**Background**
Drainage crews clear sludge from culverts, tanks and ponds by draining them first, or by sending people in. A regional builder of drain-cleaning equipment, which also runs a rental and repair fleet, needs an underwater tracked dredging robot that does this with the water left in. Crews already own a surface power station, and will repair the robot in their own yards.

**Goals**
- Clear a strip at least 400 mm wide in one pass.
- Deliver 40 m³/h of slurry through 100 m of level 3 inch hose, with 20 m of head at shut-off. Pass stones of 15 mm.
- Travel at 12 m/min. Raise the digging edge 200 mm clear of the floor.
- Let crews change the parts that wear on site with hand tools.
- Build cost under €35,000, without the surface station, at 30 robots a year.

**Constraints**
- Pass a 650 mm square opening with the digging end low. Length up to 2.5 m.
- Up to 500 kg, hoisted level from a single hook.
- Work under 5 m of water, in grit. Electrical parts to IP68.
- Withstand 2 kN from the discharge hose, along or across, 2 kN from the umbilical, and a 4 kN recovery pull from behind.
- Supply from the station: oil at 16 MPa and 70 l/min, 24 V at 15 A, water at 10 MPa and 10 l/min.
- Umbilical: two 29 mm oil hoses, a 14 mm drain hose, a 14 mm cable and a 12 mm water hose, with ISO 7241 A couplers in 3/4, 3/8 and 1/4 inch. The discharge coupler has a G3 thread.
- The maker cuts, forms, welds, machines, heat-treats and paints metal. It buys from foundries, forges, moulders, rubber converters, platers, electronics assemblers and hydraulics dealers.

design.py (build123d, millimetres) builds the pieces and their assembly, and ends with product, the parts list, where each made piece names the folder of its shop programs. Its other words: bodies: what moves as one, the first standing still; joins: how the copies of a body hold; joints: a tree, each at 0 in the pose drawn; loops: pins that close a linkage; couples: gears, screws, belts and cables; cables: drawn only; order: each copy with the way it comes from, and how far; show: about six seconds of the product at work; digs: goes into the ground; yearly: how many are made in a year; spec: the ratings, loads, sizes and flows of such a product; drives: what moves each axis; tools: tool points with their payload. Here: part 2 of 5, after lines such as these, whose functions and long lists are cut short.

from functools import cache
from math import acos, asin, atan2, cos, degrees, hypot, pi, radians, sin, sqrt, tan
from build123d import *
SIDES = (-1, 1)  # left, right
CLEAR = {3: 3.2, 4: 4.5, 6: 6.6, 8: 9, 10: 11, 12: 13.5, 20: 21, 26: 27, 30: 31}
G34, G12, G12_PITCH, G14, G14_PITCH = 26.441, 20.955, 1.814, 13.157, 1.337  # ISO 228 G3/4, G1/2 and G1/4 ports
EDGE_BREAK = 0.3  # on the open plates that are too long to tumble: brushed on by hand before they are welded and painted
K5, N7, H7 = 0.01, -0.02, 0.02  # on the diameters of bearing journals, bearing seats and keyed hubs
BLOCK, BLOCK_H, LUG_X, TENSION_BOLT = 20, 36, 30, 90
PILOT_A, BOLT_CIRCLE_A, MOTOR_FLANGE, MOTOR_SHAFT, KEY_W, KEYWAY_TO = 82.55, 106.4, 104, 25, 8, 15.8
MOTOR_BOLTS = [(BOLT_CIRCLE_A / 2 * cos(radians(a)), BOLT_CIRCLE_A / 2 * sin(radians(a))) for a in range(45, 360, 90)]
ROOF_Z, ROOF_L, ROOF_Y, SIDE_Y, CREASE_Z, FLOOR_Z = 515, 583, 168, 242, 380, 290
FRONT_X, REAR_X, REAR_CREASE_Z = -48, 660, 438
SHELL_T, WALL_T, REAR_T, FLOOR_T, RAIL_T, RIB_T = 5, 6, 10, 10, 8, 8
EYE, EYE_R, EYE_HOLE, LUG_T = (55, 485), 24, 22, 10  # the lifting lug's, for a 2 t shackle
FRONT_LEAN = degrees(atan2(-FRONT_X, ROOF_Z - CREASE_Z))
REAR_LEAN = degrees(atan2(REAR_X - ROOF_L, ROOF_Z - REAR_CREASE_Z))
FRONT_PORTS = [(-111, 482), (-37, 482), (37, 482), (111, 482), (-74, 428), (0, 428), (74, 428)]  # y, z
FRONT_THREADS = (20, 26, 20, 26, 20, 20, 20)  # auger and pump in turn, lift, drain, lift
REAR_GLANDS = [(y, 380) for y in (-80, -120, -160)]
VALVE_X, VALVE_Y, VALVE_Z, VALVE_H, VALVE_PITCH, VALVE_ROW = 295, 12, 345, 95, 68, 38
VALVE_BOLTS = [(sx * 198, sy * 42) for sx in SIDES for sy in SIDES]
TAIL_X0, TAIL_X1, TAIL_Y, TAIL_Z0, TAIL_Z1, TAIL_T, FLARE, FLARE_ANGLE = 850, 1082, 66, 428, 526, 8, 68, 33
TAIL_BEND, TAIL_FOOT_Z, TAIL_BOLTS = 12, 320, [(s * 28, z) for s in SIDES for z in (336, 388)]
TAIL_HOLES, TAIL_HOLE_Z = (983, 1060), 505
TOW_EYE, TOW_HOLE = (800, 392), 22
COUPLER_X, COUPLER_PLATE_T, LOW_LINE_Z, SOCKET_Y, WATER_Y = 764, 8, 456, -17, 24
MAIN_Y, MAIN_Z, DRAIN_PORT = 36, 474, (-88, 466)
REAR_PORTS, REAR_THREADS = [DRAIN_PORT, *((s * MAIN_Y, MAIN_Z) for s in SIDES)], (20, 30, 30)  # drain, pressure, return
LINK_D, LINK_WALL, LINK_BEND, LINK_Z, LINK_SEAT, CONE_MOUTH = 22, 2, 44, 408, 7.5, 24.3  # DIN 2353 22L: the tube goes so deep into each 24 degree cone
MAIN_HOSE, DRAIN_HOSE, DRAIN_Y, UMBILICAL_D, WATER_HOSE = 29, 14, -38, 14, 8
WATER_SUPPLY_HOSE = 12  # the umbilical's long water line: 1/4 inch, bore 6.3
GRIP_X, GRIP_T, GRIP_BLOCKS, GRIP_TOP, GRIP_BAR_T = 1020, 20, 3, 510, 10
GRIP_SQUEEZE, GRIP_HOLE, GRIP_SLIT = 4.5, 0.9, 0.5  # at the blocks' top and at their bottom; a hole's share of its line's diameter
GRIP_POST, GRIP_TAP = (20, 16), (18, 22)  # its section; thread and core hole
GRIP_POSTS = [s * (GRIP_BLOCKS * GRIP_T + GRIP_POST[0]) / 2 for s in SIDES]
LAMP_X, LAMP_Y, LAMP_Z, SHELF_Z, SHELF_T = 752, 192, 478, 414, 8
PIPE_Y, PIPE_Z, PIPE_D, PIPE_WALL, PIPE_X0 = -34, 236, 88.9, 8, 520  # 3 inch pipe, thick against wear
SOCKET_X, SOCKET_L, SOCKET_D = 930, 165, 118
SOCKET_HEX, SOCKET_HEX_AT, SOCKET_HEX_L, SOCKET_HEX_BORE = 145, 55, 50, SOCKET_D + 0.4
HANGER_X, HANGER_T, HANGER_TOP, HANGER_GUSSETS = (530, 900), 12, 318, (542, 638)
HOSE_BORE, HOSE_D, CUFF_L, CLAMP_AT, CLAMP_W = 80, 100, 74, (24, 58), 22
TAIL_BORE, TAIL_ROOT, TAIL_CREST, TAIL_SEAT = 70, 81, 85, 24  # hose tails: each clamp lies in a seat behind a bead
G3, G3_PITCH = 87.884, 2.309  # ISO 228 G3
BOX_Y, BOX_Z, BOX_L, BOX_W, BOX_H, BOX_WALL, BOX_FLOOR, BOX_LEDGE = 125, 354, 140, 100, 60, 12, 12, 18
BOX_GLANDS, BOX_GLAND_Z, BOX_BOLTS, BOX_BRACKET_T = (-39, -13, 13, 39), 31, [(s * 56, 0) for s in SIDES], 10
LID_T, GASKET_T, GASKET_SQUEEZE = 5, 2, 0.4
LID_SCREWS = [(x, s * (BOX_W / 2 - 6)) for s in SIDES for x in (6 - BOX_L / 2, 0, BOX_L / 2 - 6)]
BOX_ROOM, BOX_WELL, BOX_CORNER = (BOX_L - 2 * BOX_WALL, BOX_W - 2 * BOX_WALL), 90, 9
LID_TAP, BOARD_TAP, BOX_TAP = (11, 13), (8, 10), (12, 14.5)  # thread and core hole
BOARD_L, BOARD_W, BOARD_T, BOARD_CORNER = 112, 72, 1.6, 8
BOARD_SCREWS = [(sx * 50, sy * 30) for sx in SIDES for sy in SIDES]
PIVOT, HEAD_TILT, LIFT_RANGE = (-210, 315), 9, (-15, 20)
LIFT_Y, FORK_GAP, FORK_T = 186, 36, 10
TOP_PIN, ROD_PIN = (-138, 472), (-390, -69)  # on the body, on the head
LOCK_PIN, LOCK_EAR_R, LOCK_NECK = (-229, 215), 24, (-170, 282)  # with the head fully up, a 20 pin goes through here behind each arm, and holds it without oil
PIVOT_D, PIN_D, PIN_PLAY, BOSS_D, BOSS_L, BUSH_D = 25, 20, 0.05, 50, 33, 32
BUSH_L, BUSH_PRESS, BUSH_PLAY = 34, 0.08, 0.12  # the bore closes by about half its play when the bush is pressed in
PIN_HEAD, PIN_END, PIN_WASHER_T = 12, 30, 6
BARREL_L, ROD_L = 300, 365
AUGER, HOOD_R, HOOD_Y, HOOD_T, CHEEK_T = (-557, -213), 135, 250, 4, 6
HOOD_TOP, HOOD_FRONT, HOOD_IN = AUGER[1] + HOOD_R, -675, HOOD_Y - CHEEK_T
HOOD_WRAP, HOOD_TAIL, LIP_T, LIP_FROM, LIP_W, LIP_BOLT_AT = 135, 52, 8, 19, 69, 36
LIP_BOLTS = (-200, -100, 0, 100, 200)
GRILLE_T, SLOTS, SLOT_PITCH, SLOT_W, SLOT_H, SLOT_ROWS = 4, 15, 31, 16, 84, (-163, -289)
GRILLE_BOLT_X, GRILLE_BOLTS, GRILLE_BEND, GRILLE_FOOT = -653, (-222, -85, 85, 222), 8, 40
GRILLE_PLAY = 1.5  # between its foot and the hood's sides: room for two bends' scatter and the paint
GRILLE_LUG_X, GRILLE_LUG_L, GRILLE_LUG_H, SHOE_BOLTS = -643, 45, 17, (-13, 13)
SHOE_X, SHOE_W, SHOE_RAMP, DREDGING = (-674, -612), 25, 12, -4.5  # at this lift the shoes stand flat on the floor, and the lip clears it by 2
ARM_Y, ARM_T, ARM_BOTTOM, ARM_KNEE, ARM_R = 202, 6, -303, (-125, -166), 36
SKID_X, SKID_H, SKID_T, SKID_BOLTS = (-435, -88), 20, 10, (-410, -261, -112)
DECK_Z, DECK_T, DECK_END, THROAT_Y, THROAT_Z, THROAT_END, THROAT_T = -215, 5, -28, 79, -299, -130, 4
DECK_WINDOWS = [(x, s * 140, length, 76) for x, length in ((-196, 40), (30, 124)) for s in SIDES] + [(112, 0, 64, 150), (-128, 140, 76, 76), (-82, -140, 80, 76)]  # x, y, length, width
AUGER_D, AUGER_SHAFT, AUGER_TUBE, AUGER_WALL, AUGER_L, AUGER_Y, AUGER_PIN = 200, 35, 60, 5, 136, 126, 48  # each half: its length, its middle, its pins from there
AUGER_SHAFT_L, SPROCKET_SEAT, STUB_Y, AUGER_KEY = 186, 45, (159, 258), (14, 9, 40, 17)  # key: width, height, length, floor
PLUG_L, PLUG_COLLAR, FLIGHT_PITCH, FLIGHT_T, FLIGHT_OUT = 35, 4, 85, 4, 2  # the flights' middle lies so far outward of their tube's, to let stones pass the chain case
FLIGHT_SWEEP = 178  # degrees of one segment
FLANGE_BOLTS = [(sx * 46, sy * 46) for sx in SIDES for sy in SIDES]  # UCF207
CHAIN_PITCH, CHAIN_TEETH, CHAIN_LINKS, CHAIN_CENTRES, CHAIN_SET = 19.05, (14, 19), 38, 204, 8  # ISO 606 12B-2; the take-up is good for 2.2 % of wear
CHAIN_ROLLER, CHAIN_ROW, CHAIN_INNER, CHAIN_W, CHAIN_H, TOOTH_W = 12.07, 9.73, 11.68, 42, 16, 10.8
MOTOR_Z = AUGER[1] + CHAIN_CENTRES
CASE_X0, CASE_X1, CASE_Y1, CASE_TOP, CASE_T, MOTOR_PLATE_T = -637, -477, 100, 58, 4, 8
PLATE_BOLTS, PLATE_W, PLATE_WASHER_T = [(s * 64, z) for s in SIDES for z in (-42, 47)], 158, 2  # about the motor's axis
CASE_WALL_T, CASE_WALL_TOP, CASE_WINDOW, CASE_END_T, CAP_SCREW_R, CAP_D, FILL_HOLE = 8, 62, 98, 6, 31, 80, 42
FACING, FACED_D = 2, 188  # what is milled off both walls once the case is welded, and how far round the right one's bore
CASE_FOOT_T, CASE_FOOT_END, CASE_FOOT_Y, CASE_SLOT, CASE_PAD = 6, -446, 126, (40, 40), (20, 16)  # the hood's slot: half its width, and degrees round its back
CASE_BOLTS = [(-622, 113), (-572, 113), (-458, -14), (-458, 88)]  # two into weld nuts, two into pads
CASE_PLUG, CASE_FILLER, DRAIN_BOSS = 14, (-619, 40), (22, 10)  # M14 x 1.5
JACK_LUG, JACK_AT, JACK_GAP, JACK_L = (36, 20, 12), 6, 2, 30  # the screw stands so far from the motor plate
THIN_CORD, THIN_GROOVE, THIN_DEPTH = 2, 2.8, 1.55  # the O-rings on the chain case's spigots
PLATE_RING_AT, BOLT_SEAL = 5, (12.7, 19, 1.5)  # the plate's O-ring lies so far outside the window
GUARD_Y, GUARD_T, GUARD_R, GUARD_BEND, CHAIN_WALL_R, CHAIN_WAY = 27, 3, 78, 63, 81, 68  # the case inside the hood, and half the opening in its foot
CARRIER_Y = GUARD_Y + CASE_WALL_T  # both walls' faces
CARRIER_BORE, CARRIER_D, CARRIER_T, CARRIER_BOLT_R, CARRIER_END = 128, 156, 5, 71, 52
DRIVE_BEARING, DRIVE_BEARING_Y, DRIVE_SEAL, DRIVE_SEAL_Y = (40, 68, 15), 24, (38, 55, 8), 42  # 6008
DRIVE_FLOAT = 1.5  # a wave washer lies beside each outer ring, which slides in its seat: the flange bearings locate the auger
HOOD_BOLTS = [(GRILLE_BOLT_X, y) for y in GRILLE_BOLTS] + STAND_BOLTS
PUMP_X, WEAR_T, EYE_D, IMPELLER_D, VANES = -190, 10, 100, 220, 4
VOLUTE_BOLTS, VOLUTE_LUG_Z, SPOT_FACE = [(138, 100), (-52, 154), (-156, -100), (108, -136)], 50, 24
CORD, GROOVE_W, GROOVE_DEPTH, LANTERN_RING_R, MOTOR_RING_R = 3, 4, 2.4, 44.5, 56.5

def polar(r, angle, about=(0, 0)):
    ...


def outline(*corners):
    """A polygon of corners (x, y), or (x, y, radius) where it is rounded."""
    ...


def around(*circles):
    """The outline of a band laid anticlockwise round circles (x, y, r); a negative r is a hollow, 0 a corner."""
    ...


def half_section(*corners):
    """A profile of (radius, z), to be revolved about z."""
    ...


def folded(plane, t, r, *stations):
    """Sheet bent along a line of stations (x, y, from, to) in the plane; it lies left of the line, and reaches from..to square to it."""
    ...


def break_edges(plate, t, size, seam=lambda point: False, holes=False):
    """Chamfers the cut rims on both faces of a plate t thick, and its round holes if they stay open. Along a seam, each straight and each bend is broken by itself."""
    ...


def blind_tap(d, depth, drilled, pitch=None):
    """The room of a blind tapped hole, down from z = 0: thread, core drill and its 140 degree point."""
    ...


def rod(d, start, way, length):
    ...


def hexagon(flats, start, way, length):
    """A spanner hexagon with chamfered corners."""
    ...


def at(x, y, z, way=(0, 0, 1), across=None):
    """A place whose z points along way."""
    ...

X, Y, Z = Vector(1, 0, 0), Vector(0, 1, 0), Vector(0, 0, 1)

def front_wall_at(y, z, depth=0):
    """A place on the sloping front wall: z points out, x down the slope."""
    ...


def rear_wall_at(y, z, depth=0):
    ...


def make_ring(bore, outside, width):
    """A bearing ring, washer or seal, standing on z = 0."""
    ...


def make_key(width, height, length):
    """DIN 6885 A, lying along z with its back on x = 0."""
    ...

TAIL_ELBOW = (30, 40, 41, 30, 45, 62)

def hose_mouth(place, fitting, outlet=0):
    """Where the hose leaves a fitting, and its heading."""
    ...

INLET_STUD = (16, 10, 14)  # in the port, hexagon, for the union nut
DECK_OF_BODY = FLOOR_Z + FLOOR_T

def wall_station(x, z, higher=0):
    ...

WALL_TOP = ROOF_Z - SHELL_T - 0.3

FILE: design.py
def make_front_wall(edge_break=EDGE_BREAK):
    top = front_wall_at(0, WALL_TOP).position
    with BuildPart() as wall:
        add(folded(Plane.XZ, WALL_T, 8, wall_station(top.X, top.Z, 4), wall_station(FRONT_X, CREASE_Z, 3), wall_station(FRONT_X, FLOOR_Z, CREASE_Z - FLOOR_Z + 3)))
        add([front_wall_at(y, z) * rod(CLEAR[d], (0, 0, 0), -Z, WALL_T) for (y, z), d in zip(FRONT_PORTS, FRONT_THREADS)], mode=Mode.SUBTRACT)
        break_edges(wall, WALL_T, edge_break)
    return wall.part


def make_rear_wall(edge_break=EDGE_BREAK):
    top = rear_wall_at(0, WALL_TOP).position
    with BuildPart() as wall:
        add(folded(Plane.XZ, REAR_T, 10, wall_station(REAR_X, FLOOR_Z), wall_station(REAR_X, CREASE_Z - 4), wall_station(REAR_X, REAR_CREASE_Z, 4), wall_station(top.X, top.Z, 4)))
        add([rear_wall_at(y, z) * rod(CLEAR[d], (0, 0, 0), -Z, REAR_T) for (y, z), d in zip(REAR_PORTS, REAR_THREADS)], mode=Mode.SUBTRACT)
        with BuildSketch(Plane.YZ.offset(REAR_X)):
            with Locations(*TAIL_BOLTS):
                Circle(10 / 2)  # M10
            with Locations(*REAR_GLANDS):
                Circle(16 / 2)  # M16 x 1.5
            with Locations((BOX_Y, BOX_Z)):
                RectangleRounded(BOX_L + 2, BOX_W + 2, 2)
        extrude(amount=-REAR_T, mode=Mode.SUBTRACT)
        break_edges(wall, REAR_T, edge_break, seam=lambda point: abs(point.Y) > BOX_Y + BOX_L / 2 + 2 or point.Z > REAR_CREASE_Z)
    return wall.part


def make_wall_gusset():
    """Behind an inner lift bracket, it leads the head's moment into the floor"""
    x, top = FRONT_X + WALL_T, front_wall_at(0, 428, WALL_T).position
    knee = CREASE_Z - WALL_T * tan(radians(FRONT_LEAN / 2))
    with BuildPart() as gusset:
        extrude(Plane.XZ * outline((x, DECK_OF_BODY), (x + 110, DECK_OF_BODY), (x + 110, DECK_OF_BODY + 10), (top.X + 10, top.Z), (top.X, top.Z), (x, knee, 9)), RIB_T / 2, both=True)
    return gusset.part


def make_lifting_lug():
    """The robot hangs level from this eye, which lies over its centre of mass and just under the roof's window. It stands on the floor and front wall"""
    wall, foot, back, neck = FRONT_X + WALL_T, EYE[0] - 1, EYE[0] + EYE_R, EYE[0] - 13
    with BuildPart() as lug:
        with BuildSketch(Plane.XZ):
            add(outline((wall, DECK_OF_BODY), (foot, DECK_OF_BODY), (foot, VALVE_Z + 4, 6), (back, VALVE_Z + 18, 10), (back, EYE[1]), (neck, EYE[1]), (neck, CREASE_Z - 4, 16), (wall, CREASE_Z - 6)))
            with Locations(EYE):
                Circle(EYE_R)
                Circle(EYE_HOLE / 2, mode=Mode.SUBTRACT)
        extrude(amount=LUG_T / 2, both=True)
    return lug.part


def make_lift_bracket():
    top = front_wall_at(0, 428).position
    with BuildPart() as bracket:
        with BuildSketch(Plane.XZ):
            add(around((FRONT_X, FLOOR_Z + 2, 0), (FRONT_X, CREASE_Z, 0), (top.X, top.Z, 0), (-62, 462, 0), (*TOP_PIN, 30), (-235, 425, -76), (*PIVOT, ARM_R), (*LOCK_PIN, LOCK_EAR_R), (*LOCK_NECK, 0)))
            add(outline((-100, 442, 6), (-130, 414, 6), (-98, 350, 6), (-68, 404, 6)), mode=Mode.SUBTRACT)
            with Locations(PIVOT):
                Circle(PIVOT_D / 2, mode=Mode.SUBTRACT)
            with Locations(LOCK_PIN):
                Circle(CLEAR[20] / 2, mode=Mode.SUBTRACT)
            with Locations(TOP_PIN):
                Circle(PIN_D / 2, mode=Mode.SUBTRACT)
        extrude(amount=FORK_T / 2, both=True)
    return bracket.part


def make_valve_rail():
    x, w = 40, (-60, 60)
    with BuildPart() as rail:
        add(folded(Plane.XZ, RAIL_T, 12, (x, DECK_OF_BODY, *w), (x, VALVE_Z, *w), (-x, VALVE_Z, *w), (-x, DECK_OF_BODY, *w)))
        add([rod(8, (0, y, VALVE_Z), -Z, RAIL_T) for _, y in VALVE_BOLTS[:2]], mode=Mode.SUBTRACT)  # M8
    return rail.part


VALVE_PORTS = [(k * VALVE_PITCH, s * VALVE_ROW) for k in range(-2, 3) for s in SIDES]
VALVE_END = 2.5 * VALVE_PITCH + 15
VALVE_TURN = 25  # the elbows point so far forward, which gives their hoses room to bend
INLET_PORTS = [(VALVE_END, s * MAIN_Y - VALVE_Y, LINK_Z - VALVE_Z) for s in SIDES]  # pressure, return


def make_valve_bank():
    """Five sections with a coil at each end, between an inlet and an end cover."""
    with BuildPart() as valves:
        with GridLocations(VALVE_PITCH, 0, 5, 1):
            Box(VALVE_PITCH - 2, 112, VALVE_H, align=(Align.CENTER, Align.CENTER, Align.MIN))
        Box(2 * VALVE_END, 100, VALVE_H - 8, align=(Align.CENTER, Align.CENTER, Align.MIN))
        with Locations((VALVE_END, -VALVE_Y, 0)):
            Box(20, 2 * MAIN_Y + 40, VALVE_H + 12, align=(Align.MAX, Align.CENTER, Align.MIN))
        Box(2 * VALVE_BOLTS[-1][0] + 24, 108, 12, align=(Align.CENTER, Align.CENTER, Align.MIN))
        add([rod(44, (k * VALVE_PITCH, -98, 36), Y, 196) for k in range(-2, 3)])
        add([rod(CLEAR[8], (x, y, 0), Z, 12) for x, y in VALVE_BOLTS], mode=Mode.SUBTRACT)
        add([rod(G12, (x, y, VALVE_H), -Z, 14) for x, y in VALVE_PORTS], mode=Mode.SUBTRACT)
        add([rod(G34, p, -X, INLET_STUD[0] + 2) for p in INLET_PORTS], mode=Mode.SUBTRACT)
    return valves.part


LINK_START, LINK_END = VALVE_X + VALVE_END + sum(INLET_STUD[1:]) - LINK_SEAT, rear_wall_at(0, MAIN_Z, TAIL_ELBOW[1] - LINK_SEAT).position
LINK_CORNER = LINK_END.X - (LINK_END.Z - LINK_Z) / tan(radians(REAR_LEAN))


def make_link_tube():
    """From the valve bank's inlet cover to a tail elbow, where a hose would have no room to bend. Each straight is two nuts long, for setting the rings"""
    with BuildPart() as tube:
        with BuildLine(Plane.XZ):
            FilletPolyline((LINK_START, LINK_Z), (LINK_CORNER, LINK_Z), (LINK_END.X, LINK_END.Z), radius=LINK_BEND)
        with BuildSketch(Plane.YZ.offset(LINK_START)):
            with Locations((0, LINK_Z)):
                Circle(LINK_D / 2)
                Circle(LINK_D / 2 - LINK_WALL, mode=Mode.SUBTRACT)
        sweep()
    return tube.part


def make_tail(edge_break=EDGE_BREAK):
    """The channel that guides the umbilical, with flared ends, on a neck that bolts to the rear wall."""
    neck, low = TAIL_Y - TAIL_T - TAIL_BEND - 2, TAIL_Z0 + TAIL_T + TAIL_BEND + 4
    tip = polar(FLARE, FLARE_ANGLE, (TAIL_X1, TAIL_Y))
    end = TAIL_X1 - 8
    with BuildPart() as tail:
        add(folded(Plane.YZ, TAIL_T, TAIL_BEND, (-TAIL_Y, TAIL_Z1, TAIL_X0, end), (-TAIL_Y, TAIL_Z0, TAIL_X0, end), (TAIL_Y, TAIL_Z0, TAIL_X0, end), (TAIL_Y, TAIL_Z1, TAIL_X0, end)))
        add(folded(Plane.XZ, TAIL_T, TAIL_BEND, (REAR_X + TAIL_T, TAIL_FOOT_Z, -neck, neck), (REAR_X + TAIL_T, TAIL_Z0, -neck, neck), (TAIL_X0, TAIL_Z0, -neck, neck)))
        flare = folded(Plane.XY, TAIL_T, TAIL_BEND, (*tip, low, TAIL_Z1), (TAIL_X1, TAIL_Y, low, TAIL_Z1), (end, TAIL_Y, low, TAIL_Z1))
        add([flare, flare.mirror(Plane.XZ)])
        tips = tail.faces().filter_by(Plane.XY, reverse=True).group_by(Axis.X)[-1]
        fillet([edge for face in tips for edge in face.edges().filter_by(Axis.Z, reverse=True)], 12)
        add([rod(CLEAR[10], (REAR_X, y, z), X, TAIL_T) for y, z in TAIL_BOLTS], mode=Mode.SUBTRACT)
        add([rod(CLEAR[8], (x, -TAIL_Y, TAIL_HOLE_Z), Y, 2 * TAIL_Y) for x in TAIL_HOLES], mode=Mode.SUBTRACT)  # for lashings
        break_edges(tail, TAIL_T, edge_break, holes=True)
    return tail.part


def make_tail_rib():
    """Under the neck, it carries the umbilical's weight, and the recovery rope's shackle"""
    x, end = REAR_X + TAIL_T, TAIL_X0 + 110
    with BuildPart() as rib:
        with BuildSketch(Plane.XZ):
            add(outline((x, TAIL_FOOT_Z + 4), (x + 14, TAIL_FOOT_Z + 4), (end, TAIL_Z0 - 12), (end, TAIL_Z0), (x + TAIL_BEND, TAIL_Z0), (x, TAIL_Z0 - TAIL_BEND)))
            with Locations(TOW_EYE):
                Circle(TOW_HOLE / 2, mode=Mode.SUBTRACT)
        extrude(amount=RIB_T / 2, both=True)
    return rib.part


TAIL_FLOOR = TAIL_Z0 + TAIL_T
MAIN_LINE_Z = hose_mouth(rear_wall_at(0, MAIN_Z), TAIL_ELBOW).position.Z


def make_coupler_plate():
    """It stands on the neck, under the two large couplers, and holds the electric socket and the water coupler."""
    y, top = TAIL_Y - TAIL_T - TAIL_BEND - 2, LOW_LINE_Z + 16
    with BuildPart() as plate:
        with BuildSketch(Plane.YZ):
            add(outline((-y, TAIL_FLOOR), (y, TAIL_FLOOR), (y, top, 14), (-y, top, 14)))
            with Locations((SOCKET_Y, LOW_LINE_Z), (WATER_Y, LOW_LINE_Z)):
                Circle(CLEAR[20] / 2, mode=Mode.SUBTRACT)
        extrude(amount=COUPLER_PLATE_T)
    return plate.part


def make_grip_block():
    """Bonded under the bar. The umbilical's five lines are pressed through the slits into undersize holes. The bar squeezes the blocks by a ninth, and the posts take their pull, which so stays off the couplers."""
    y, low, top = TAIL_Y - TAIL_T, TAIL_FLOOR - GRIP_SQUEEZE, GRIP_TOP + GRIP_SQUEEZE
    lines = [(s * MAIN_Y, MAIN_LINE_Z, MAIN_HOSE, 90 - 90 * s) for s in SIDES] + [(at_y, LOW_LINE_Z, d, -90) for at_y, d in ((DRAIN_Y, DRAIN_HOSE), (SOCKET_Y, UMBILICAL_D), (WATER_Y, WATER_SUPPLY_HOSE))]
    with BuildPart() as block:
        with BuildSketch(Plane.YZ):
            add(outline((-y, low, TAIL_BEND + 2), (y, low, TAIL_BEND + 2), (y, top), (-y, top)))
            for at_y, z, d, slit in lines:
                with Locations((at_y, z)):
                    Circle(GRIP_HOLE * d / 2, mode=Mode.SUBTRACT)
                    Rectangle(30, GRIP_SLIT, rotation=slit, align=(Align.MIN, Align.CENTER), mode=Mode.SUBTRACT)
        extrude(amount=GRIP_T / 2, both=True)
    return block.part


def make_grip_post():
    """Welded on the channel's floor, one before and one behind the blocks; the bar is bolted down hard on both"""
    with BuildPart() as post:
        Box(*GRIP_POST, GRIP_TOP - TAIL_FLOOR, align=(Align.CENTER, Align.CENTER, Align.MAX))
        add(blind_tap(10, *GRIP_TAP), mode=Mode.SUBTRACT)
    return post.part


def make_grip_bar():
    with BuildPart() as bar:
        with BuildSketch():
            RectangleRounded(GRIP_BLOCKS * GRIP_T + 2, 2 * (TAIL_Y - TAIL_T) - 2, 5)
            SlotCenterPoint((0, 0), (GRIP_POSTS[1], 0), 26)
            with Locations(*((x, 0) for x in GRIP_POSTS)):
                Circle(CLEAR[10] / 2, mode=Mode.SUBTRACT)
        extrude(amount=GRIP_BAR_T)
    return bar.part


def make_lamp_shelf():
    with BuildPart() as shelf:
        with BuildSketch():
            add(outline((REAR_X - LAMP_X, 62 - LAMP_Y), (24, 92 - LAMP_Y, 12), (24, 24, 20), (REAR_X - LAMP_X, 20)))
            Circle(CLEAR[10] / 2, mode=Mode.SUBTRACT)
        extrude(amount=SHELF_T / 2, both=True)
    return shelf.part


LAMP_FOOT = LAMP_Z - SHELF_Z - SHELF_T / 2


def make_lamp():
    """It shines along x and stands on a foot."""
    with BuildPart() as lamp:
        revolve(outline((-50, 0), (-50, 26, 4), (-22, 38), (0, 38), (0, 48, 3), (46, 48, 3), (46, 40), (42, 40), (42, 0)), Axis.X)
        add(rod(30, (0, 0, -LAMP_FOOT), Z, LAMP_FOOT))
        add(rod(18, (-50, 0, 0), -X, 14))
        add(rod(10, (0, 0, -LAMP_FOOT), Z, 16), mode=Mode.SUBTRACT)
    return lamp.part


def make_discharge_pipe():
    """Welded between its hangers, which lead the surface hose's drag into the floor and the rear wall."""
    with BuildPart() as pipe:
        with BuildSketch(Plane.YZ):
            Circle(PIPE_D / 2)
            Circle(PIPE_D / 2 - PIPE_WALL, mode=Mode.SUBTRACT)
        extrude(amount=SOCKET_X + 30 - PIPE_X0)
    return pipe.part


def beaded(slope):
    """The outside (radius, z) of a hose tail, from its tip at z = 0 to the hose's end."""
    root, crest = TAIL_ROOT / 2, TAIL_CREST / 2
    seats = [corner for z in CLAMP_AT for corner in ((crest, z - TAIL_SEAT / 2 - slope), (root, z - TAIL_SEAT / 2), (root, z + TAIL_SEAT / 2), (crest, z + TAIL_SEAT / 2 + slope))]
    return [(HOSE_BORE / 2 - 1, 0), (crest, 6), *seats, (crest, CUFF_L)]


HOSE_TAIL_L = CUFF_L + 8


def make_hose_tail():
    """Welded to the pipe's front end and to the pump's elbow, in which its spigot centres it"""
    r, spigot, bore = PIPE_D / 2 - 0.45, PIPE_D / 2 - PIPE_WALL - 0.25, TAIL_BORE / 2
    with BuildPart() as tail:
        revolve(half_section((bore, 0), *beaded(0), (r, CUFF_L), (r, HOSE_TAIL_L), (spigot, HOSE_TAIL_L), (spigot, HOSE_TAIL_L + 2.7), (spigot - 0.3, HOSE_TAIL_L + 3), (bore, HOSE_TAIL_L + 3)), Axis.Z)
    return tail.part


def make_pipe_hanger(edge_break=EDGE_BREAK):
    """One on each side of the pipe, under the floor and up the rear wall"""
    (front, rear), low = HANGER_X, PIPE_Z - 30
    with BuildPart() as hanger:
        extrude(Plane.XZ * outline((front, FLOOR_Z), (front, low, 10), (rear, low, 10), (rear, PIPE_Z + 24, 10), (REAR_X + 30, HANGER_TOP), (REAR_X, HANGER_TOP), (REAR_X, FLOOR_Z)), HANGER_T / 2, both=True)
        break_edges(hanger, HANGER_T, edge_break)
    return hanger.part


def make_hanger_gusset():
    """From a hanger's outside to the floor, for the sideways drag in a turn"""
    with BuildPart() as gusset:
        extrude(Plane.YZ * outline((0, FLOOR_Z), (0, PIPE_Z - 24), (10, PIPE_Z - 24), (66, FLOOR_Z - 10), (66, FLOOR_Z)), RIB_T / 2, both=True)
    return gusset.part


SOCKET_THREAD = 36


def make_pipe_socket():
    """Welded over the pipe's end; it ends in a G3 thread."""
    seat, bore, r, end = PIPE_D / 2 + 0.25, 38, SOCKET_D / 2, SOCKET_L + SOCKET_THREAD
    with BuildPart() as socket:
        revolve(half_section((seat, 0), (r - 8, 0), (r, 14), (r, SOCKET_L - 2), (r - 2, SOCKET_L), (G3 / 2, SOCKET_L), (G3 / 2, end - 2), (G3 / 2 - 2, end), (bore, end), (bore, 30), (seat, 30)), Axis.Z)
    return socket.part


def make_socket_hexagon():
    """Welded round the socket, it takes the spanner that holds the pipe while the coupler is screwed on."""
    with BuildPart() as collar:
        with BuildSketch():
            add(outline(*((*polar(SOCKET_HEX / sqrt(3), a), 6) for a in range(0, 360, 60))))
            Circle(SOCKET_HEX_BORE / 2, mode=Mode.SUBTRACT)
        extrude(amount=SOCKET_HEX_L)
    return collar.part


def make_hose_coupler():
    """The female half for the 3 inch discharge hose, with its two cam levers folded."""
    with BuildPart() as coupler:
        revolve(half_section((G3 / 2 + 1, 0), (66, 0, 3), (66, 24), (62, 28), (62, 44), (60, 45), (60, 48), (62, 49), (62, 104, 12), (46, 104), (46, 52), (38, 52), (38, SOCKET_THREAD + 2), (G3 / 2, SOCKET_THREAD + 2), (G3 / 2, 8), (G3 / 2 + 1, 8)), Axis.Z)
        with Locations((0, 0, 80)):
            with GridLocations(132, 0, 2, 1):
                Box(14, 26, 24)
        with Locations((0, 0, 55)):
            with GridLocations(134, 0, 2, 1):
                Box(7, 14, 50)
    return coupler.part


def make_hose_cuff():
    """The soft end of the slurry hose, which is stretched over a hose tail."""
    return make_ring(HOSE_BORE, HOSE_D, CUFF_L)


def make_hose_clamp():
    """DIN 3017-3; its bolt lies on x."""
    with BuildPart() as clamp:
        add(Pos(0, 0, -CLAMP_W / 2) * make_ring(HOSE_D - 1, HOSE_D + 2, CLAMP_W))
        add([rod(12, (HOSE_D / 2 + 5, s * 12, -CLAMP_W / 2), Z, CLAMP_W) for s in SIDES])
        add([rod(8, (HOSE_D / 2 + 6, -30, 0), Y, 55), hexagon(13, (HOSE_D / 2 + 6, 25, 0), Y, 6)])
    return clamp.part


def make_junction_box():
    with BuildPart() as box:
        Box(BOX_L, BOX_W, BOX_H, align=(Align.CENTER, Align.CENTER, Align.MIN))
        with BuildSketch(Plane.XY.offset(BOX_H)):
            RectangleRounded(*BOX_ROOM, BOX_CORNER)
        extrude(amount=BOX_LEDGE - BOX_H, mode=Mode.SUBTRACT)
        with BuildSketch(Plane.XY.offset(BOX_LEDGE)):
            RectangleRounded(BOX_WELL, BOX_ROOM[1], BOX_CORNER)
        extrude(amount=BOX_FLOOR - BOX_LEDGE, mode=Mode.SUBTRACT)
        add([Pos(x, y, BOX_H) * blind_tap(4, *LID_TAP) for x, y in LID_SCREWS], mode=Mode.SUBTRACT)
        add([Pos(x, y, BOX_LEDGE) * blind_tap(3, *BOARD_TAP) for x, y in BOARD_SCREWS], mode=Mode.SUBTRACT)
        add([at(x, y, 0, (0, 0, -1)) * blind_tap(8, *BOX_TAP) for x, y in BOX_BOLTS], mode=Mode.SUBTRACT)
        add([rod(16, (x, -BOX_W / 2, BOX_GLAND_Z), Y, BOX_WALL + 2) for x in BOX_GLANDS], mode=Mode.SUBTRACT)  # M16 x 1.5
    return box.part


def make_box_bracket():
    """It stands on the floor, behind the box's bottom."""
    foot = BOX_Z - DECK_OF_BODY
    with BuildPart() as bracket:
        with BuildSketch():
            add(outline((-BOX_L / 2, -16, 8), (BOX_L / 2, -16, 8), (BOX_L / 2, foot), (-BOX_L / 2, foot)))
            with Locations(*BOX_BOLTS):
                Circle(CLEAR[10] / 2, mode=Mode.SUBTRACT)
        extrude(amount=-BOX_BRACKET_T)
    return bracket.part


def box_rim(t, open_middle):
    with BuildPart() as rim:
        with BuildSketch():
            RectangleRounded(BOX_L + 2, BOX_W + 2, 2)
            if open_middle:
                RectangleRounded(*BOX_ROOM, BOX_CORNER, mode=Mode.SUBTRACT)
            with Locations(*LID_SCREWS):
                Circle(CLEAR[4] / 2, mode=Mode.SUBTRACT)
        extrude(amount=t)
    return rim.part


def make_box_gasket():
    return box_rim(GASKET_T, True)


def make_box_lid():
    return box_rim(LID_T, False)


def make_junction_board():
    with BuildPart() as board:
        with BuildSketch():
            RectangleRounded(BOARD_L, BOARD_W, BOARD_CORNER)
            with Locations(*BOARD_SCREWS):
                Circle(CLEAR[3] / 2, mode=Mode.SUBTRACT)
        extrude(amount=BOARD_T)
    return board.part


# ---------------------------------------------------------------- lift

FORK_W = FORK_GAP + 2 * FORK_T


def fork_pin(d):
    """Headed, with an M16 end; z = 0 under the head. The shank is 0.5 short of the fork, so that the lock nut clamps it against turning."""
    r, head, shank = (d - PIN_PLAY) / 2, d / 2 + 7, FORK_W - 0.5
    with BuildPart() as pin:
        revolve(half_section((0, PIN_HEAD), (head - 3, PIN_HEAD), (head, PIN_HEAD - 3), (head, 0), (r, 0), (r, 0.5 - shank), (r - 0.5, -shank), (8, -shank),
                             (8, 1.5 - FORK_W - PIN_END), (6.5, -FORK_W - PIN_END), (0, -FORK_W - PIN_END)), Axis.Z)
    return pin.part


def make_pivot_pin():
    return fork_pin(PIVOT_D)


def make_cylinder_pin():
    return fork_pin(PIN_D)


def chamfered_tube(bore, d, length, c=0.5):
    r, i, h = d / 2, bore / 2, length / 2
    with BuildPart() as tube:
        revolve(half_section((i + c, -h), (r - c, -h), (r, c - h), (r, h - c), (r - c, h), (i + c, h), (i, h - c), (i, c - h)), Axis.Z)
    return tube.part


def make_arm_boss():
    return chamfered_tube(BUSH_D, BOSS_D, BOSS_L)


def make_pivot_bush():
    return chamfered_tube(PIVOT_D + BUSH_PLAY, BUSH_D + BUSH_PRESS, BUSH_L)


CYLINDER_PORTS = (72, BARREL_L - 36)
CYLINDER_PORT_Z = 32


def make_cylinder_barrel():
    """Along x from its eye; the ports, with their load-holding valves, face z."""
    with BuildPart() as barrel:
        revolve(outline((40, 0), (40, 25, 5), (BARREL_L - 22, 25), (BARREL_L - 22, 27), (BARREL_L, 27, 3), (BARREL_L, 11.05), (52, 11.05), (52, 0)), Axis.X)
        with BuildSketch(Plane.XZ):
            add(around((0, 0, 22), (44, -18, 0), (44, 18, 0)))
            Circle(PIN_D / 2, mode=Mode.SUBTRACT)
        extrude(amount=15, both=True)
        add([rod(30, (x, 0, 14), Z, CYLINDER_PORT_Z - 14) for x in CYLINDER_PORTS])
        add([rod(G14, (x, 0, CYLINDER_PORT_Z), -Z, 11) for x in CYLINDER_PORTS], mode=Mode.SUBTRACT)
    return barrel.part


def make_cylinder_rod():
    with BuildPart() as piston_rod:
        add(rod(22, (-ROD_L, 0, 0), X, ROD_L - 16))
        with BuildSketch(Plane.XZ):
            add(around((0, 0, 22), (-52, 14, 0), (-52, -14, 0)))
            Circle(PIN_D / 2, mode=Mode.SUBTRACT)
        extrude(amount=15, both=True)
    return piston_rod.part


# ---------------------------------------------------------------- head

def hood_circle():
    return Pos(*AUGER) * Face(Wire.make_circle(HOOD_R))


def lip_at(y, along, depth=0):
    """A place on the outside of the hood's straight tail: z points out, x along the tail."""
    return Pos(AUGER[0], y, AUGER[1]) * Rot(0, HOOD_WRAP, 0) * Pos(along, 0, HOOD_R - depth)

def hood_opening(y, start, sweep):
    radial = Plane.YZ * outline((-y, HOOD_R - 10), (y, HOOD_R - 10), (y, HOOD_R + 5), (-y, HOOD_R + 5))
    return Pos(AUGER[0], 0, AUGER[1]) * Rot(0, start, 0) * Solid.revolve(radial, sweep, Axis.Y)


def make_hood(edge_break=EDGE_BREAK):
    corner = AUGER[0] + HOOD_R * tan(radians(HOOD_WRAP / 2))
    end = lip_at(0, HOOD_TAIL).position
    with BuildPart() as hood:
        add(folded(Plane.XZ, HOOD_T, HOOD_R - HOOD_T, (end.X, end.Z, -HOOD_IN, HOOD_IN), (corner, HOOD_TOP, -HOOD_IN, HOOD_IN), (HOOD_FRONT + GRILLE_BEND + 1, HOOD_TOP, -HOOD_IN, HOOD_IN)))
        add(hood_opening(THROAT_Y - 9, 96, 28), mode=Mode.SUBTRACT)  # to the throat
        add(hood_opening(CASE_SLOT[0], 0, CASE_SLOT[1]), mode=Mode.SUBTRACT)  # the chain case slides in from the front
        with BuildSketch(Plane.XY.offset(HOOD_TOP)):
            with Locations((AUGER[0], 0)):
                Rectangle(HOOD_R, 2 * CASE_SLOT[0], align=(Align.MAX, Align.CENTER))
            with Locations(*HOOD_BOLTS, *CASE_BOLTS[:2]):
                Circle(CLEAR[8] / 2)
        extrude(amount=-HOOD_T, mode=Mode.SUBTRACT)
        add([lip_at(y, LIP_BOLT_AT) * rod(CLEAR[8], (0, 0, 0), -Z, HOOD_T) for y in LIP_BOLTS], mode=Mode.SUBTRACT)
        break_edges(hood, HOOD_T, edge_break)
    return hood.part


def make_hood_side():
    r = GRILLE_BEND + 1
    with BuildPart() as plate:
        with BuildSketch(Plane.XZ):
            add(around((*AUGER, HOOD_R), (HOOD_FRONT + r, HOOD_TOP - r, r), (HOOD_FRONT + r, AUGER[1] - HOOD_R + r, r)))
            with Locations(AUGER):
                Circle(24, mode=Mode.SUBTRACT)
                with Locations(*FLANGE_BOLTS):
                    Circle(CLEAR[12] / 2, mode=Mode.SUBTRACT)
        extrude(amount=CHEEK_T / 2, both=True)
    return plate.part


GRILLE_X, GRILLE_TOP, GRILLE_LOW = HOOD_FRONT - GRILLE_T, HOOD_TOP + GRILLE_T, AUGER[1] - HOOD_R - GRILLE_T - GRILLE_PLAY
GRILLE_LUG_Y = HOOD_IN - BLOCK / 2


def make_grille(edge_break=EDGE_BREAK):
    """Bolted along its top flange, and at both ends of its foot, which lie between a lug and a shoe."""
    w, toe, heel = (-HOOD_Y, HOOD_Y), GRILLE_X + GRILLE_FOOT, SHOE_X[1]
    with BuildPart() as grille:
        add(folded(Plane.XZ, GRILLE_T, GRILLE_BEND, (GRILLE_BOLT_X + 14, GRILLE_TOP, *w), (GRILLE_X, GRILLE_TOP, *w), (GRILLE_X, GRILLE_LOW, *w), (heel, GRILLE_LOW, *w)))
        with BuildSketch(Plane.XY.offset(GRILLE_LOW)):
            add(outline((toe, 30 - HOOD_Y, 6), (heel + 1, 30 - HOOD_Y), (heel + 1, HOOD_Y - 30), (toe, HOOD_Y - 30, 6)))
        extrude(amount=GRILLE_T, mode=Mode.SUBTRACT)
        with BuildSketch(Plane.YZ.offset(GRILLE_X)):
            with Locations(*((0, z) for z in SLOT_ROWS)):
                with GridLocations(SLOT_PITCH, 0, SLOTS, 1):
                    RectangleRounded(SLOT_W, SLOT_H, 3)
        extrude(amount=GRILLE_T, mode=Mode.SUBTRACT)
        add([rod(CLEAR[8], (GRILLE_BOLT_X, y, GRILLE_TOP), -Z, GRILLE_T) for y in GRILLE_BOLTS], mode=Mode.SUBTRACT)
        add([rod(CLEAR[8], (GRILLE_LUG_X + x, s * GRILLE_LUG_Y, GRILLE_LOW), Z, GRILLE_T) for s in SIDES for x in SHOE_BOLTS], mode=Mode.SUBTRACT)
        break_edges(grille, GRILLE_T, edge_break)
    return grille.part


def make_grille_lug():
    """Welded inside a hood side. The grille's lower bolts go down through it into a shoe, so that their heads lie inside the hood"""
    with BuildPart() as lug:
        Box(GRILLE_LUG_L, BLOCK, GRILLE_LUG_H, align=(Align.CENTER, Align.CENTER, Align.MIN))
        with Locations(*((x, 0) for x in SHOE_BOLTS)):
            Hole(CLEAR[8] / 2)
    return lug.part


def floor_under(x):
    """The floor's height in the head's sizes, when dredging."""
    a = radians(HEAD_TILT + DREDGING)
    return (x * sin(a) - PIVOT[1]) / cos(a)


def shoe_outline():
    front, rear = SHOE_X
    sole = [(x, floor_under(x), 10) for x in (front + SHOE_RAMP, rear - SHOE_RAMP)]
    return outline((front, GRILLE_LOW), (front, GRILLE_LOW - 4), *sole, (rear, GRILLE_LOW - 4), (rear, GRILLE_LOW))


def make_wear_shoe():
    """The head rides on two of these, which are ramped for both ways."""
    with BuildPart() as shoe:
        extrude(Plane.XZ * shoe_outline(), SHOE_W / 2, both=True)
        add([rod(8, (GRILLE_LUG_X + x, 0, GRILLE_LOW), -Z, BLOCK) for x in SHOE_BOLTS], mode=Mode.SUBTRACT)  # M8
    return shoe.part


LIP_Y, LIP_BEVEL, LIP_LAND = HOOD_IN - 6, 30, 1


def make_scraper_lip():
    run = (LIP_T - LIP_LAND) / tan(radians(LIP_BEVEL))
    with BuildPart() as lip:
        extrude(Plane.XZ * outline((LIP_FROM, 0), (LIP_W, 0), (LIP_W, LIP_T), (LIP_FROM, LIP_T)), LIP_Y, both=True)
        break_edges(lip, LIP_T, EDGE_BREAK)
        extrude(Plane.XZ * outline((LIP_W, LIP_LAND), (LIP_W, LIP_T), (LIP_W - run, LIP_T)), LIP_Y, both=True, mode=Mode.SUBTRACT)
        add([rod(8, (LIP_BOLT_AT, y, 0), Z, LIP_T) for y in LIP_BOLTS], mode=Mode.SUBTRACT)  # M8
    return lip.part


def make_arm(edge_break=EDGE_BREAK):
    with BuildPart() as arm:
        with BuildSketch(Plane.XZ):
            add(around((-500, ARM_BOTTOM, 0), (-85, ARM_BOTTOM, 0), (-75, -276, 0), (-37, -266, 0), (32, -56, 0), (0, 0, ARM_R), (*ARM_KNEE, 0),
                       (-318, ARM_KNEE[1], 0), (-346, -108, 0), (-500, -108, 0)))
            add(hood_circle(), mode=Mode.SUBTRACT)
            Circle(BOSS_D / 2 + 0.2, mode=Mode.SUBTRACT)
            with Locations(*((x, ARM_BOTTOM + SKID_H / 2) for x in SKID_BOLTS)):
                Circle(CLEAR[8] / 2, mode=Mode.SUBTRACT)
        extrude(amount=ARM_T / 2, both=True)
        break_edges(arm, ARM_T, edge_break)
    return arm.part


ARM_FLANGE = (175, 25, 8)


def make_arm_flange():
    with BuildPart() as flange:
        Box(*ARM_FLANGE, align=(Align.MIN, Align.CENTER, Align.MAX))
    return flange.part


def make_arm_skid():
    """A wear strip along the arm's lower edge. Its bolts' heads lie inside the arm, where they don't wear"""
    with BuildPart() as skid:
        Box(SKID_X[1] - SKID_X[0], SKID_T, SKID_H, align=(Align.MIN, Align.CENTER, Align.MIN))
        add([rod(8, (x - SKID_X[0], -SKID_T, SKID_H / 2), Y, 2 * SKID_T) for x in SKID_BOLTS], mode=Mode.SUBTRACT)  # M8
    return skid.part


def make_rod_lug():
    with BuildPart() as lug:
        with BuildSketch(Plane.XZ):
            add(around((*ROD_PIN, 26), (*polar(HOOD_R - 20, 72, AUGER), 0), (*polar(HOOD_R - 20, 8, AUGER), 0)))
            add(hood_circle(), mode=Mode.SUBTRACT)
            with Locations(ROD_PIN):
                Circle(PIN_D / 2, mode=Mode.SUBTRACT)
        extrude(amount=FORK_T / 2, both=True)
    return lug.part


def make_deck(edge_break=EDGE_BREAK):
    x0, y = AUGER[0] + HOOD_R - PUMP_X, ARM_Y - ARM_T
    with BuildPart() as deck:
        with BuildSketch():
            add(outline((x0, -y), (DECK_END - PUMP_X, -y), (DECK_END - PUMP_X, y), (x0, y)))
            Circle(EYE_D / 2, mode=Mode.SUBTRACT)
            with Locations(*VOLUTE_BOLTS):
                Circle(CLEAR[10] / 2, mode=Mode.SUBTRACT)
            for *centre, length, width in DECK_WINDOWS:
                with Locations(tuple(centre)):
                    RectangleRounded(length, width, 16, mode=Mode.SUBTRACT)
        extrude(amount=-DECK_T)
        break_edges(deck, DECK_T, edge_break)
    return deck.part


def make_throat(edge_break=EDGE_BREAK):
    top, reach = DECK_Z - DECK_T, (AUGER[0] + sqrt(HOOD_R ** 2 - (THROAT_Z + 10 - AUGER[1]) ** 2), THROAT_END)
    with BuildPart() as throat:
        add(folded(Plane.YZ, THROAT_T, 4, (-THROAT_Y, top, *reach), (-THROAT_Y, THROAT_Z, *reach), (THROAT_Y, THROAT_Z, *reach), (THROAT_Y, top, *reach)))
        extrude(Plane.XZ * hood_circle(), THROAT_Y, both=True, mode=Mode.SUBTRACT)
        break_edges(throat, THROAT_T, edge_break)
    return throat.part


def make_throat_end():
    top = DECK_Z - DECK_T
    with BuildPart() as end:
        with BuildSketch(Plane.YZ):
            add(outline((-THROAT_Y, top), (-THROAT_Y, THROAT_Z, 8), (THROAT_Y, THROAT_Z, 8), (THROAT_Y, top)))
        extrude(amount=THROAT_T)
    return end.part


# The chain case is a weldment of its own. Its walls are faced and bored with nothing in the tool's way, and it is fitted out on the bench before it is bolted into the hood.
CASE_FLOOR = HOOD_TOP + CASE_FOOT_T
AUGER_MOTOR_Y = -CARRIER_Y - MOTOR_PLATE_T
PLATE_LOW, PLATE_TOP, JACK_Z = HOOD_TOP + 1 - MOTOR_Z, CASE_WALL_TOP - MOTOR_Z, CASE_WALL_TOP + JACK_GAP
CAP_SCREWS = [polar(CAP_SCREW_R, a) for a in (0, 120, 240)]
CARRIER_BOLTS = [polar(CARRIER_BOLT_R, a) for a in range(0, 360, 60)]
WINDOW_AT, WINDOW_CORNER = CHAIN_CENTRES + CHAIN_SET / 2, 8  # above the auger's axis


def case_window(more=0):
    """Room for the motor's sprocket to pass, and for its bolts' heads over the whole take-up."""
    x, z, r = CASE_WINDOW / 2 + more, (CASE_WINDOW + CHAIN_SET) / 2 + more, WINDOW_CORNER + more
    return outline((-x, WINDOW_AT - z, r), (x, WINDOW_AT - z, r), (x, WINDOW_AT + z, r), (-x, WINDOW_AT + z, r))


def wall_outline(top, corner=0):
    """About the auger's axis: the guard's outline, with room for its weld."""
    r, round_end = CHAIN_WALL_R, GUARD_BEND + GUARD_T + CHAIN_WALL_R - GUARD_R
    return outline((-r, -r, round_end), (r, -r, round_end), (r, top, corner), (-r, top, corner))


def case_wall_outline():
    return wall_outline(CASE_WALL_TOP - AUGER[1], 13) - case_window()


def carrier_seat():
    """What is bored and tapped for a carrier, down from a wall's face at z = 0."""
    r = CARRIER_BORE / 2
    bore = Solid.revolve(half_section((0, 0), (r + 1, 0), (r, -1), (r, -CASE_WALL_T), (0, -CASE_WALL_T)), 360, Axis.Z)
    return [bore, *(rod(6, (b, a, 0), -Z, CASE_WALL_T) for a, b in CARRIER_BOLTS)]  # M6


def make_case_wall():
    """The case's whole left side, about the auger's axis, with its face on z = 0. That face seats the motor plate and the left carrier"""
    with BuildPart() as wall:
        with BuildSketch():
            add(case_wall_outline())
            with Locations(*((x, CHAIN_CENTRES + z) for x, z in PLATE_BOLTS)):
                Circle(10 / 2, mode=Mode.SUBTRACT)  # M10
        extrude(amount=-CASE_WALL_T)
        break_edges(wall, CASE_WALL_T, EDGE_BREAK)
        with BuildSketch():
            add(case_window(PLATE_RING_AT + GROOVE_W / 2))
            add(case_window(PLATE_RING_AT - GROOVE_W / 2), mode=Mode.SUBTRACT)
        extrude(amount=-GROOVE_DEPTH, mode=Mode.SUBTRACT)
        add(carrier_seat(), mode=Mode.SUBTRACT)
    return wall.part


def make_plate_o_ring():
    """As it lies in the case wall's groove."""
    path = case_window(PLATE_RING_AT).outer_wire()
    with BuildPart() as ring:
        with BuildSketch(Plane(path @ 0, z_dir=path % 0)):
            Circle(CORD / 2)
        sweep(path=path)
    return ring.part


def make_chain_wall():
    """The case's right side inside the hood, with its face on z = 0; the sprocket goes in through its bore"""
    with BuildPart() as wall:
        with BuildSketch(Plane.XY.offset(FACING)):
            add(wall_outline(HOOD_R))
        extrude(amount=-FACING - CASE_WALL_T)
        add([rod(FACED_D, (0, 0, 0), Z, FACING), *carrier_seat()], mode=Mode.SUBTRACT)
    return wall.part


def make_chain_guard():
    """The band that closes the case between its walls, seal-welded to them and to the foot"""
    r, w = GUARD_R, (-GUARD_Y, GUARD_Y)
    with BuildPart() as guard:
        add(folded(Plane.XZ, GUARD_T, GUARD_BEND, (-r, HOOD_R, *w), (-r, -r, *w), (r, -r, *w), (r, HOOD_R, *w)))
        add(rod(CASE_PLUG, (0, 0, -r), Z, GUARD_T), mode=Mode.SUBTRACT)
    return guard.part


def make_drain_boss():
    """Under the guard, at the case's lowest point"""
    return make_ring(CASE_PLUG, *DRAIN_BOSS)


def make_case_foot():
    """It lies on the hood's top and on two pads; the chain runs through its notch"""
    front, (left, right) = AUGER[0] - CHAIN_WALL_R, (AUGER[0] + s * CHAIN_WAY for s in SIDES)
    with BuildPart() as foot:
        with BuildSketch():
            add(outline((front, -GUARD_Y), (left, -GUARD_Y), (left, GUARD_Y, 4), (right, GUARD_Y, 4), (right, -GUARD_Y), (CASE_FOOT_END, -GUARD_Y, 10), (CASE_FOOT_END, CASE_Y1 + 4, 10),
                        (AUGER[0] + 20, CASE_Y1 + 4, 10), (AUGER[0], CASE_FOOT_Y, 10), (front, CASE_FOOT_Y, 10)))
            with Locations(*CASE_BOLTS):
                Circle(CLEAR[8] / 2, mode=Mode.SUBTRACT)
        extrude(amount=CASE_FOOT_T)
    return foot.part


CASE_TAP = (17, 21)  # thread and core hole


def pad_outline():
    front, rear = (CASE_BOLTS[-1][0] + s * CASE_PAD[0] / 2 for s in SIDES)
    return outline((front, HOOD_TOP), (front, AUGER[1]), (rear, AUGER[1]), (rear, HOOD_TOP)) - hood_circle()


def make_case_pad():
    """Welded on the hood's back, level with its top"""
    with BuildPart() as pad:
        extrude(Plane.XZ * pad_outline(), CASE_PAD[1] / 2, both=True)
        add(Pos(CASE_BOLTS[-1][0], 0, HOOD_TOP) * blind_tap(8, *CASE_TAP), mode=Mode.SUBTRACT)
    return pad.part


PILOT_BORE = PILOT_A + 0.05


def plate_outline():
    half, tab, top = PLATE_W / 2, JACK_LUG[0] / 2, JACK_Z + JACK_LUG[2] - 4 - MOTOR_Z
    with BuildSketch() as sketch:
        add(outline((-half, PLATE_LOW, 6), (half, PLATE_LOW, 6), (half, PLATE_TOP, 10), (tab + 14, PLATE_TOP, 6), (tab + 4, top, 4), (-tab - 4, top, 4), (-tab - 14, PLATE_TOP, 6), (-half, PLATE_TOP, 10)))
        with Locations(*((x, z - CHAIN_SET / 2) for x, z in PLATE_BOLTS)):
            SlotCenterToCenter(CHAIN_SET, CLEAR[10], rotation=90, mode=Mode.SUBTRACT)
    return sketch.face()


def make_motor_plate():
    """Faced on both sides and clamped metal to metal. It slides up in its slots, with the motor, to take up the chain's wear; z = 0 on the motor's side."""
    with BuildPart() as plate:
        with BuildSketch():
            add(plate_outline())
            Circle(PILOT_BORE / 2, mode=Mode.SUBTRACT)
            with Locations(*MOTOR_BOLTS):
                Circle(CLEAR[12] / 2, mode=Mode.SUBTRACT)
        extrude(amount=-MOTOR_PLATE_T)
        add(rod(PILOT_BORE + 2 * THIN_GROOVE, (0, 0, 0), -Z, THIN_DEPTH), mode=Mode.SUBTRACT)  # for the pilot's O-ring
    return plate.part


def make_jack_lug():
    """Welded to the motor plate's tab. Its screw stands on the case wall's top edge: it sets the chain, and then holds the plate against the chain's pull"""
    with BuildPart() as lug:
        Box(*JACK_LUG, align=(Align.CENTER, Align.MIN, Align.MIN))
        with Locations((0, JACK_AT)):
            Hole(8 / 2)  # M8
    return lug.part


def make_chain_cover():
    """Seal-welded to the foot, the case wall and the cover's end."""
    w = (-CASE_Y1, GUARD_Y)
    with BuildPart() as cover:
        add(folded(Plane.XZ, CASE_T, 8, (CASE_X1, CASE_FLOOR, *w), (CASE_X1, CASE_TOP, *w), (CASE_X0, CASE_TOP, *w), (CASE_X0, CASE_FLOOR, *w)))
    return cover.part


def cover_outline():
    """About the motor's axis."""
    half, low, top = (CASE_X1 - CASE_X0) / 2 - CASE_T - 0.3, CASE_FLOOR - MOTOR_Z, CASE_TOP - CASE_T - MOTOR_Z
    return outline((-half, low), (half, low), (half, top, 9), (-half, top, 9))


FILLER_AT = (AUGER[0] - CASE_FILLER[0], CASE_FILLER[1] - MOTOR_Z)  # on the cover's end, seen from outside


def make_cover_end():
    """z = 0 on its outside. Fluid grease is pumped in at the drain until it comes out of the plug in this top corner, which leaves the water next to no air to press in."""
    r = FILL_HOLE / 2
    with BuildPart() as end:
        with BuildSketch():
            add(cover_outline())
            with Locations(*((b, a) for a, b in CAP_SCREWS)):
                Circle(6 / 2, mode=Mode.SUBTRACT)  # M6
            with Locations(FILLER_AT):
                Circle(CASE_PLUG / 2, mode=Mode.SUBTRACT)
        extrude(amount=-CASE_END_T)
        revolve(half_section((0, 0), (r + 1, 0), (r, -1), (r, -CASE_END_T), (0, -CASE_END_T)), Axis.Z, mode=Mode.SUBTRACT)
    return end.part


def spigot_groove(r, z):
    """The corners of an O-ring's groove round a spigot, upward about z."""
    return [(r, z - THIN_GROOVE / 2), (r - THIN_DEPTH, z - THIN_GROOVE / 2), (r - THIN_DEPTH, z + THIN_GROOVE / 2), (r, z + THIN_GROOVE / 2)]


CAP_T, CAP_SPIGOT, CAP_RING_Z, SPIGOT_PLAY = 6, 7, -3.4, 0.1


def make_grease_cap():
    """It shuts the hole through which the chain's slack is felt."""
    r, spigot = CAP_D / 2, (FILL_HOLE - SPIGOT_PLAY) / 2
    with BuildPart() as cap:
        revolve(half_section((0, -CAP_SPIGOT), (spigot - 0.5, -CAP_SPIGOT), (spigot, 0.5 - CAP_SPIGOT), *spigot_groove(spigot, CAP_RING_Z), (spigot, 0), (r, 0), (r, CAP_T - 1), (r - 1, CAP_T),
                             (23, CAP_T), (23, 17), (20, 20), (0, 20)), Axis.Z)
        with Locations(*CAP_SCREWS):
            Hole(CLEAR[6] / 2)
    return cap.part


CARRIER_RING_Y = GUARD_Y + 3.4


def make_bearing_carrier():
    """z is the distance from the hood's middle. With its seal in, it slides over the bearing and seats on the wall's face; a lip keeps stones off the seal"""
    spigot, r, seat, seal, mouth = (CARRIER_BORE - SPIGOT_PLAY) / 2, CARRIER_D / 2, (DRIVE_BEARING[1] + H7) / 2, DRIVE_SEAL[1] / 2, DRIVE_SEAL[0] / 2 + 1.5
    low, shoulder, face, lip = DRIVE_BEARING_Y, DRIVE_BEARING_Y + DRIVE_BEARING[2] + DRIVE_FLOAT, CARRIER_Y + CARRIER_T, DRIVE_SEAL_Y + DRIVE_SEAL[2]
    with BuildPart() as carrier:
        revolve(half_section((seat + 1, low), (40, low), (41, low + 1), (41, GUARD_Y), (spigot - 0.5, GUARD_Y), (spigot, GUARD_Y + 0.5), *spigot_groove(spigot, CARRIER_RING_Y), (spigot, CARRIER_Y),
                             (r, CARRIER_Y), (r, face - 1), (r - 1, face), (44, face), (32, CARRIER_END), (mouth, CARRIER_END), (mouth, lip), (seal, lip), (seal, shoulder + 1),
                             (seal + 1, shoulder), (seat, shoulder), (seat, low + 1)), Axis.Z)
        add([rod(CLEAR[6], (x, y, CARRIER_Y), Z, CARRIER_T) for x, y in CARRIER_BOLTS], mode=Mode.SUBTRACT)
    return carrier.part


def pin_hole(z):
    return rod(10, (-AUGER_TUBE, 0, z), X, 2 * AUGER_TUBE)


JOURNAL_END, TRACK_END, SEAL_LEAD = DRIVE_BEARING_Y + DRIVE_BEARING[2], DRIVE_SEAL_Y + DRIVE_SEAL[2] + 0.5, 3.5


def make_auger_shaft():
    """It steps down from the sprocket to the bearings, the seals' tracks and the ends, so that each slides freely to its own seat; a pin in each end drives an auger half."""
    h, end, (width, height, length, floor) = AUGER_SHAFT_L / 2, AUGER_SHAFT / 2, AUGER_KEY
    seat, journal, track = (SPROCKET_SEAT + 2 * K5) / 2, (DRIVE_BEARING[0] + K5) / 2, DRIVE_SEAL[0] / 2
    half = [(seat, DRIVE_BEARING_Y - 0.3), (seat - 0.3, DRIVE_BEARING_Y), (journal, DRIVE_BEARING_Y), (journal, JOURNAL_END), (track, JOURNAL_END + 2), (track, TRACK_END), (end, TRACK_END + SEAL_LEAD),
            (end, h - 1), (end - 1, h), (0, h)]
    with BuildPart() as shaft:
        revolve(half_section(*half, *((a, -b) for a, b in reversed(half))), Axis.Z)
        add(Pos(floor, 0, 0) * make_key(width - KEY_PRESS, height, length), mode=Mode.SUBTRACT)
        add([pin_hole(s * (AUGER_Y - AUGER_PIN)) for s in SIDES], mode=Mode.SUBTRACT)
    return shaft.part


def make_auger_stub():
    """Pushed in through a flange bearing, it holds an auger half's outer end."""
    r, (inner, outer) = AUGER_SHAFT / 2, STUB_Y
    with BuildPart() as stub:
        revolve(half_section((0, inner), (r - 2, inner), (r, inner + 2), (r, outer - 2), (r - 2, outer), (0, outer)), Axis.Z)
        add(pin_hole(AUGER_Y + AUGER_PIN), mode=Mode.SUBTRACT)
    return stub.part


def make_auger_tube():
    with BuildPart() as tube:
        add(Pos(0, 0, -AUGER_L / 2) * make_ring(AUGER_TUBE - 2 * AUGER_WALL, AUGER_TUBE, AUGER_L))
        add([pin_hole(s * AUGER_PIN) for s in SIDES], mode=Mode.SUBTRACT)
    return tube.part


def make_tube_plug():
    """z = 0 at the tube's end."""
    bore, r, collar = AUGER_SHAFT / 2 + 0.1, AUGER_TUBE / 2 - AUGER_WALL - 0.2, AUGER_TUBE / 2 - 2
    with BuildPart() as plug:
        revolve(half_section((bore + 1, -PLUG_L), (r - 1, -PLUG_L), (r, 1 - PLUG_L), (r, 0), (collar, 0), (collar, PLUG_COLLAR - 0.5), (collar - 0.5, PLUG_COLLAR), (bore + 1, PLUG_COLLAR),
                             (bore, PLUG_COLLAR - 1), (bore, 1 - PLUG_L)), Axis.Z)
        add(pin_hole(AUGER_PIN - AUGER_L / 2), mode=Mode.SUBTRACT)
    return plug.part


def helicoid(r0, r1, sweep, hand):
    """The flight's face, from -sweep / 2 to sweep / 2 about x, through z = 0."""
    rise = FLIGHT_PITCH * sweep / 360
    edges = [Edge.make_helix(FLIGHT_PITCH, rise, r, lefthand=hand < 0) for r in (r0, r1)]
    return Pos(0, 0, -rise / 2) * Rot(0, 0, -hand * sweep / 2) * Face.make_surface_from_curves(*edges)


def flight(hand):
    """Half a turn, pressed from a flat ring segment."""
    with BuildPart() as segment:
        thicken(helicoid(AUGER_TUBE / 2 + 0.1, AUGER_D / 2, FLIGHT_SWEEP + 20, hand), FLIGHT_T / 2, both=True)
        sector = outline((0, 0), *(polar(AUGER_D, k * FLIGHT_SWEEP / 2) for k in (-1, 0, 1)))
        extrude(sector, FLIGHT_PITCH, both=True, mode=Mode.INTERSECT)
    return segment.part


def make_right_hand_flight():
    return flight(1)


def make_left_hand_flight():
    return flight(-1)


def make_bearing_flange():
    """UCF207 housing."""
    with BuildPart() as housing:
        with BuildSketch():
            RectangleRounded(117, 117, 12)
            with Locations(*FLANGE_BOLTS):
                Circle(7, mode=Mode.SUBTRACT)
        extrude(amount=15)
        revolve(half_section((0, 15), (48, 15), (44, 34, 3), (0, 34)), Axis.Z)
        Hole(24.1)
    return housing.part


INSERT_SCREW_Z = 38


def make_bearing_insert():
    with BuildPart() as insert:
        add(Pos(0, 0, 1.5) * make_ring(AUGER_SHAFT, 48, 43))
        add(rod(8, (0, 0, INSERT_SCREW_Z), -X, 30), mode=Mode.SUBTRACT)
    return insert.part


def chain_radius(teeth):
    return CHAIN_PITCH / 2 / sin(pi / teeth)


def chain_sprocket(teeth, bore, hub, start, end):
    """Two rows of teeth; a gap lies on x."""
    r = chain_radius(teeth)
    with BuildPart() as sprocket:
        with BuildSketch(*(Plane.XY.offset(s * CHAIN_ROW) for s in SIDES)):
            Circle(r + 5)
            add([Rot(0, 0, 360 * k / teeth) * around((r, 0, CHAIN_ROLLER / 2 + 0.1), (r + 7, -9.5, 0), (r + 7, 9.5, 0)) for k in range(teeth)], mode=Mode.SUBTRACT)
        extrude(amount=TOOTH_W / 2, both=True)
        add(rod(hub, (0, 0, start), Z, end - start))
        Hole(bore / 2)
    return sprocket.part


SMALL_HUB = (-CHAIN_ROW - TOOTH_W / 2, 21)


def make_motor_sprocket():
    with BuildPart() as sprocket:
        add(chain_sprocket(CHAIN_TEETH[0], MOTOR_SHAFT, 56, *SMALL_HUB))
        Box(KEYWAY_TO, KEY_W, 2 * CHAIN_W, align=(Align.MIN, Align.CENTER, Align.CENTER), mode=Mode.SUBTRACT)
    return sprocket.part


def make_auger_sprocket():
    with BuildPart() as sprocket:
        add(Rot(0, 0, 180) * chain_sprocket(CHAIN_TEETH[1], SPROCKET_SEAT, 72, -CHAIN_W / 2, CHAIN_W / 2))
        Box(AUGER_KEY[3] + AUGER_KEY[1] + 0.3, AUGER_KEY[0], 2 * CHAIN_W, align=(Align.MIN, Align.CENTER, Align.CENTER), mode=Mode.SUBTRACT)
    return sprocket.part
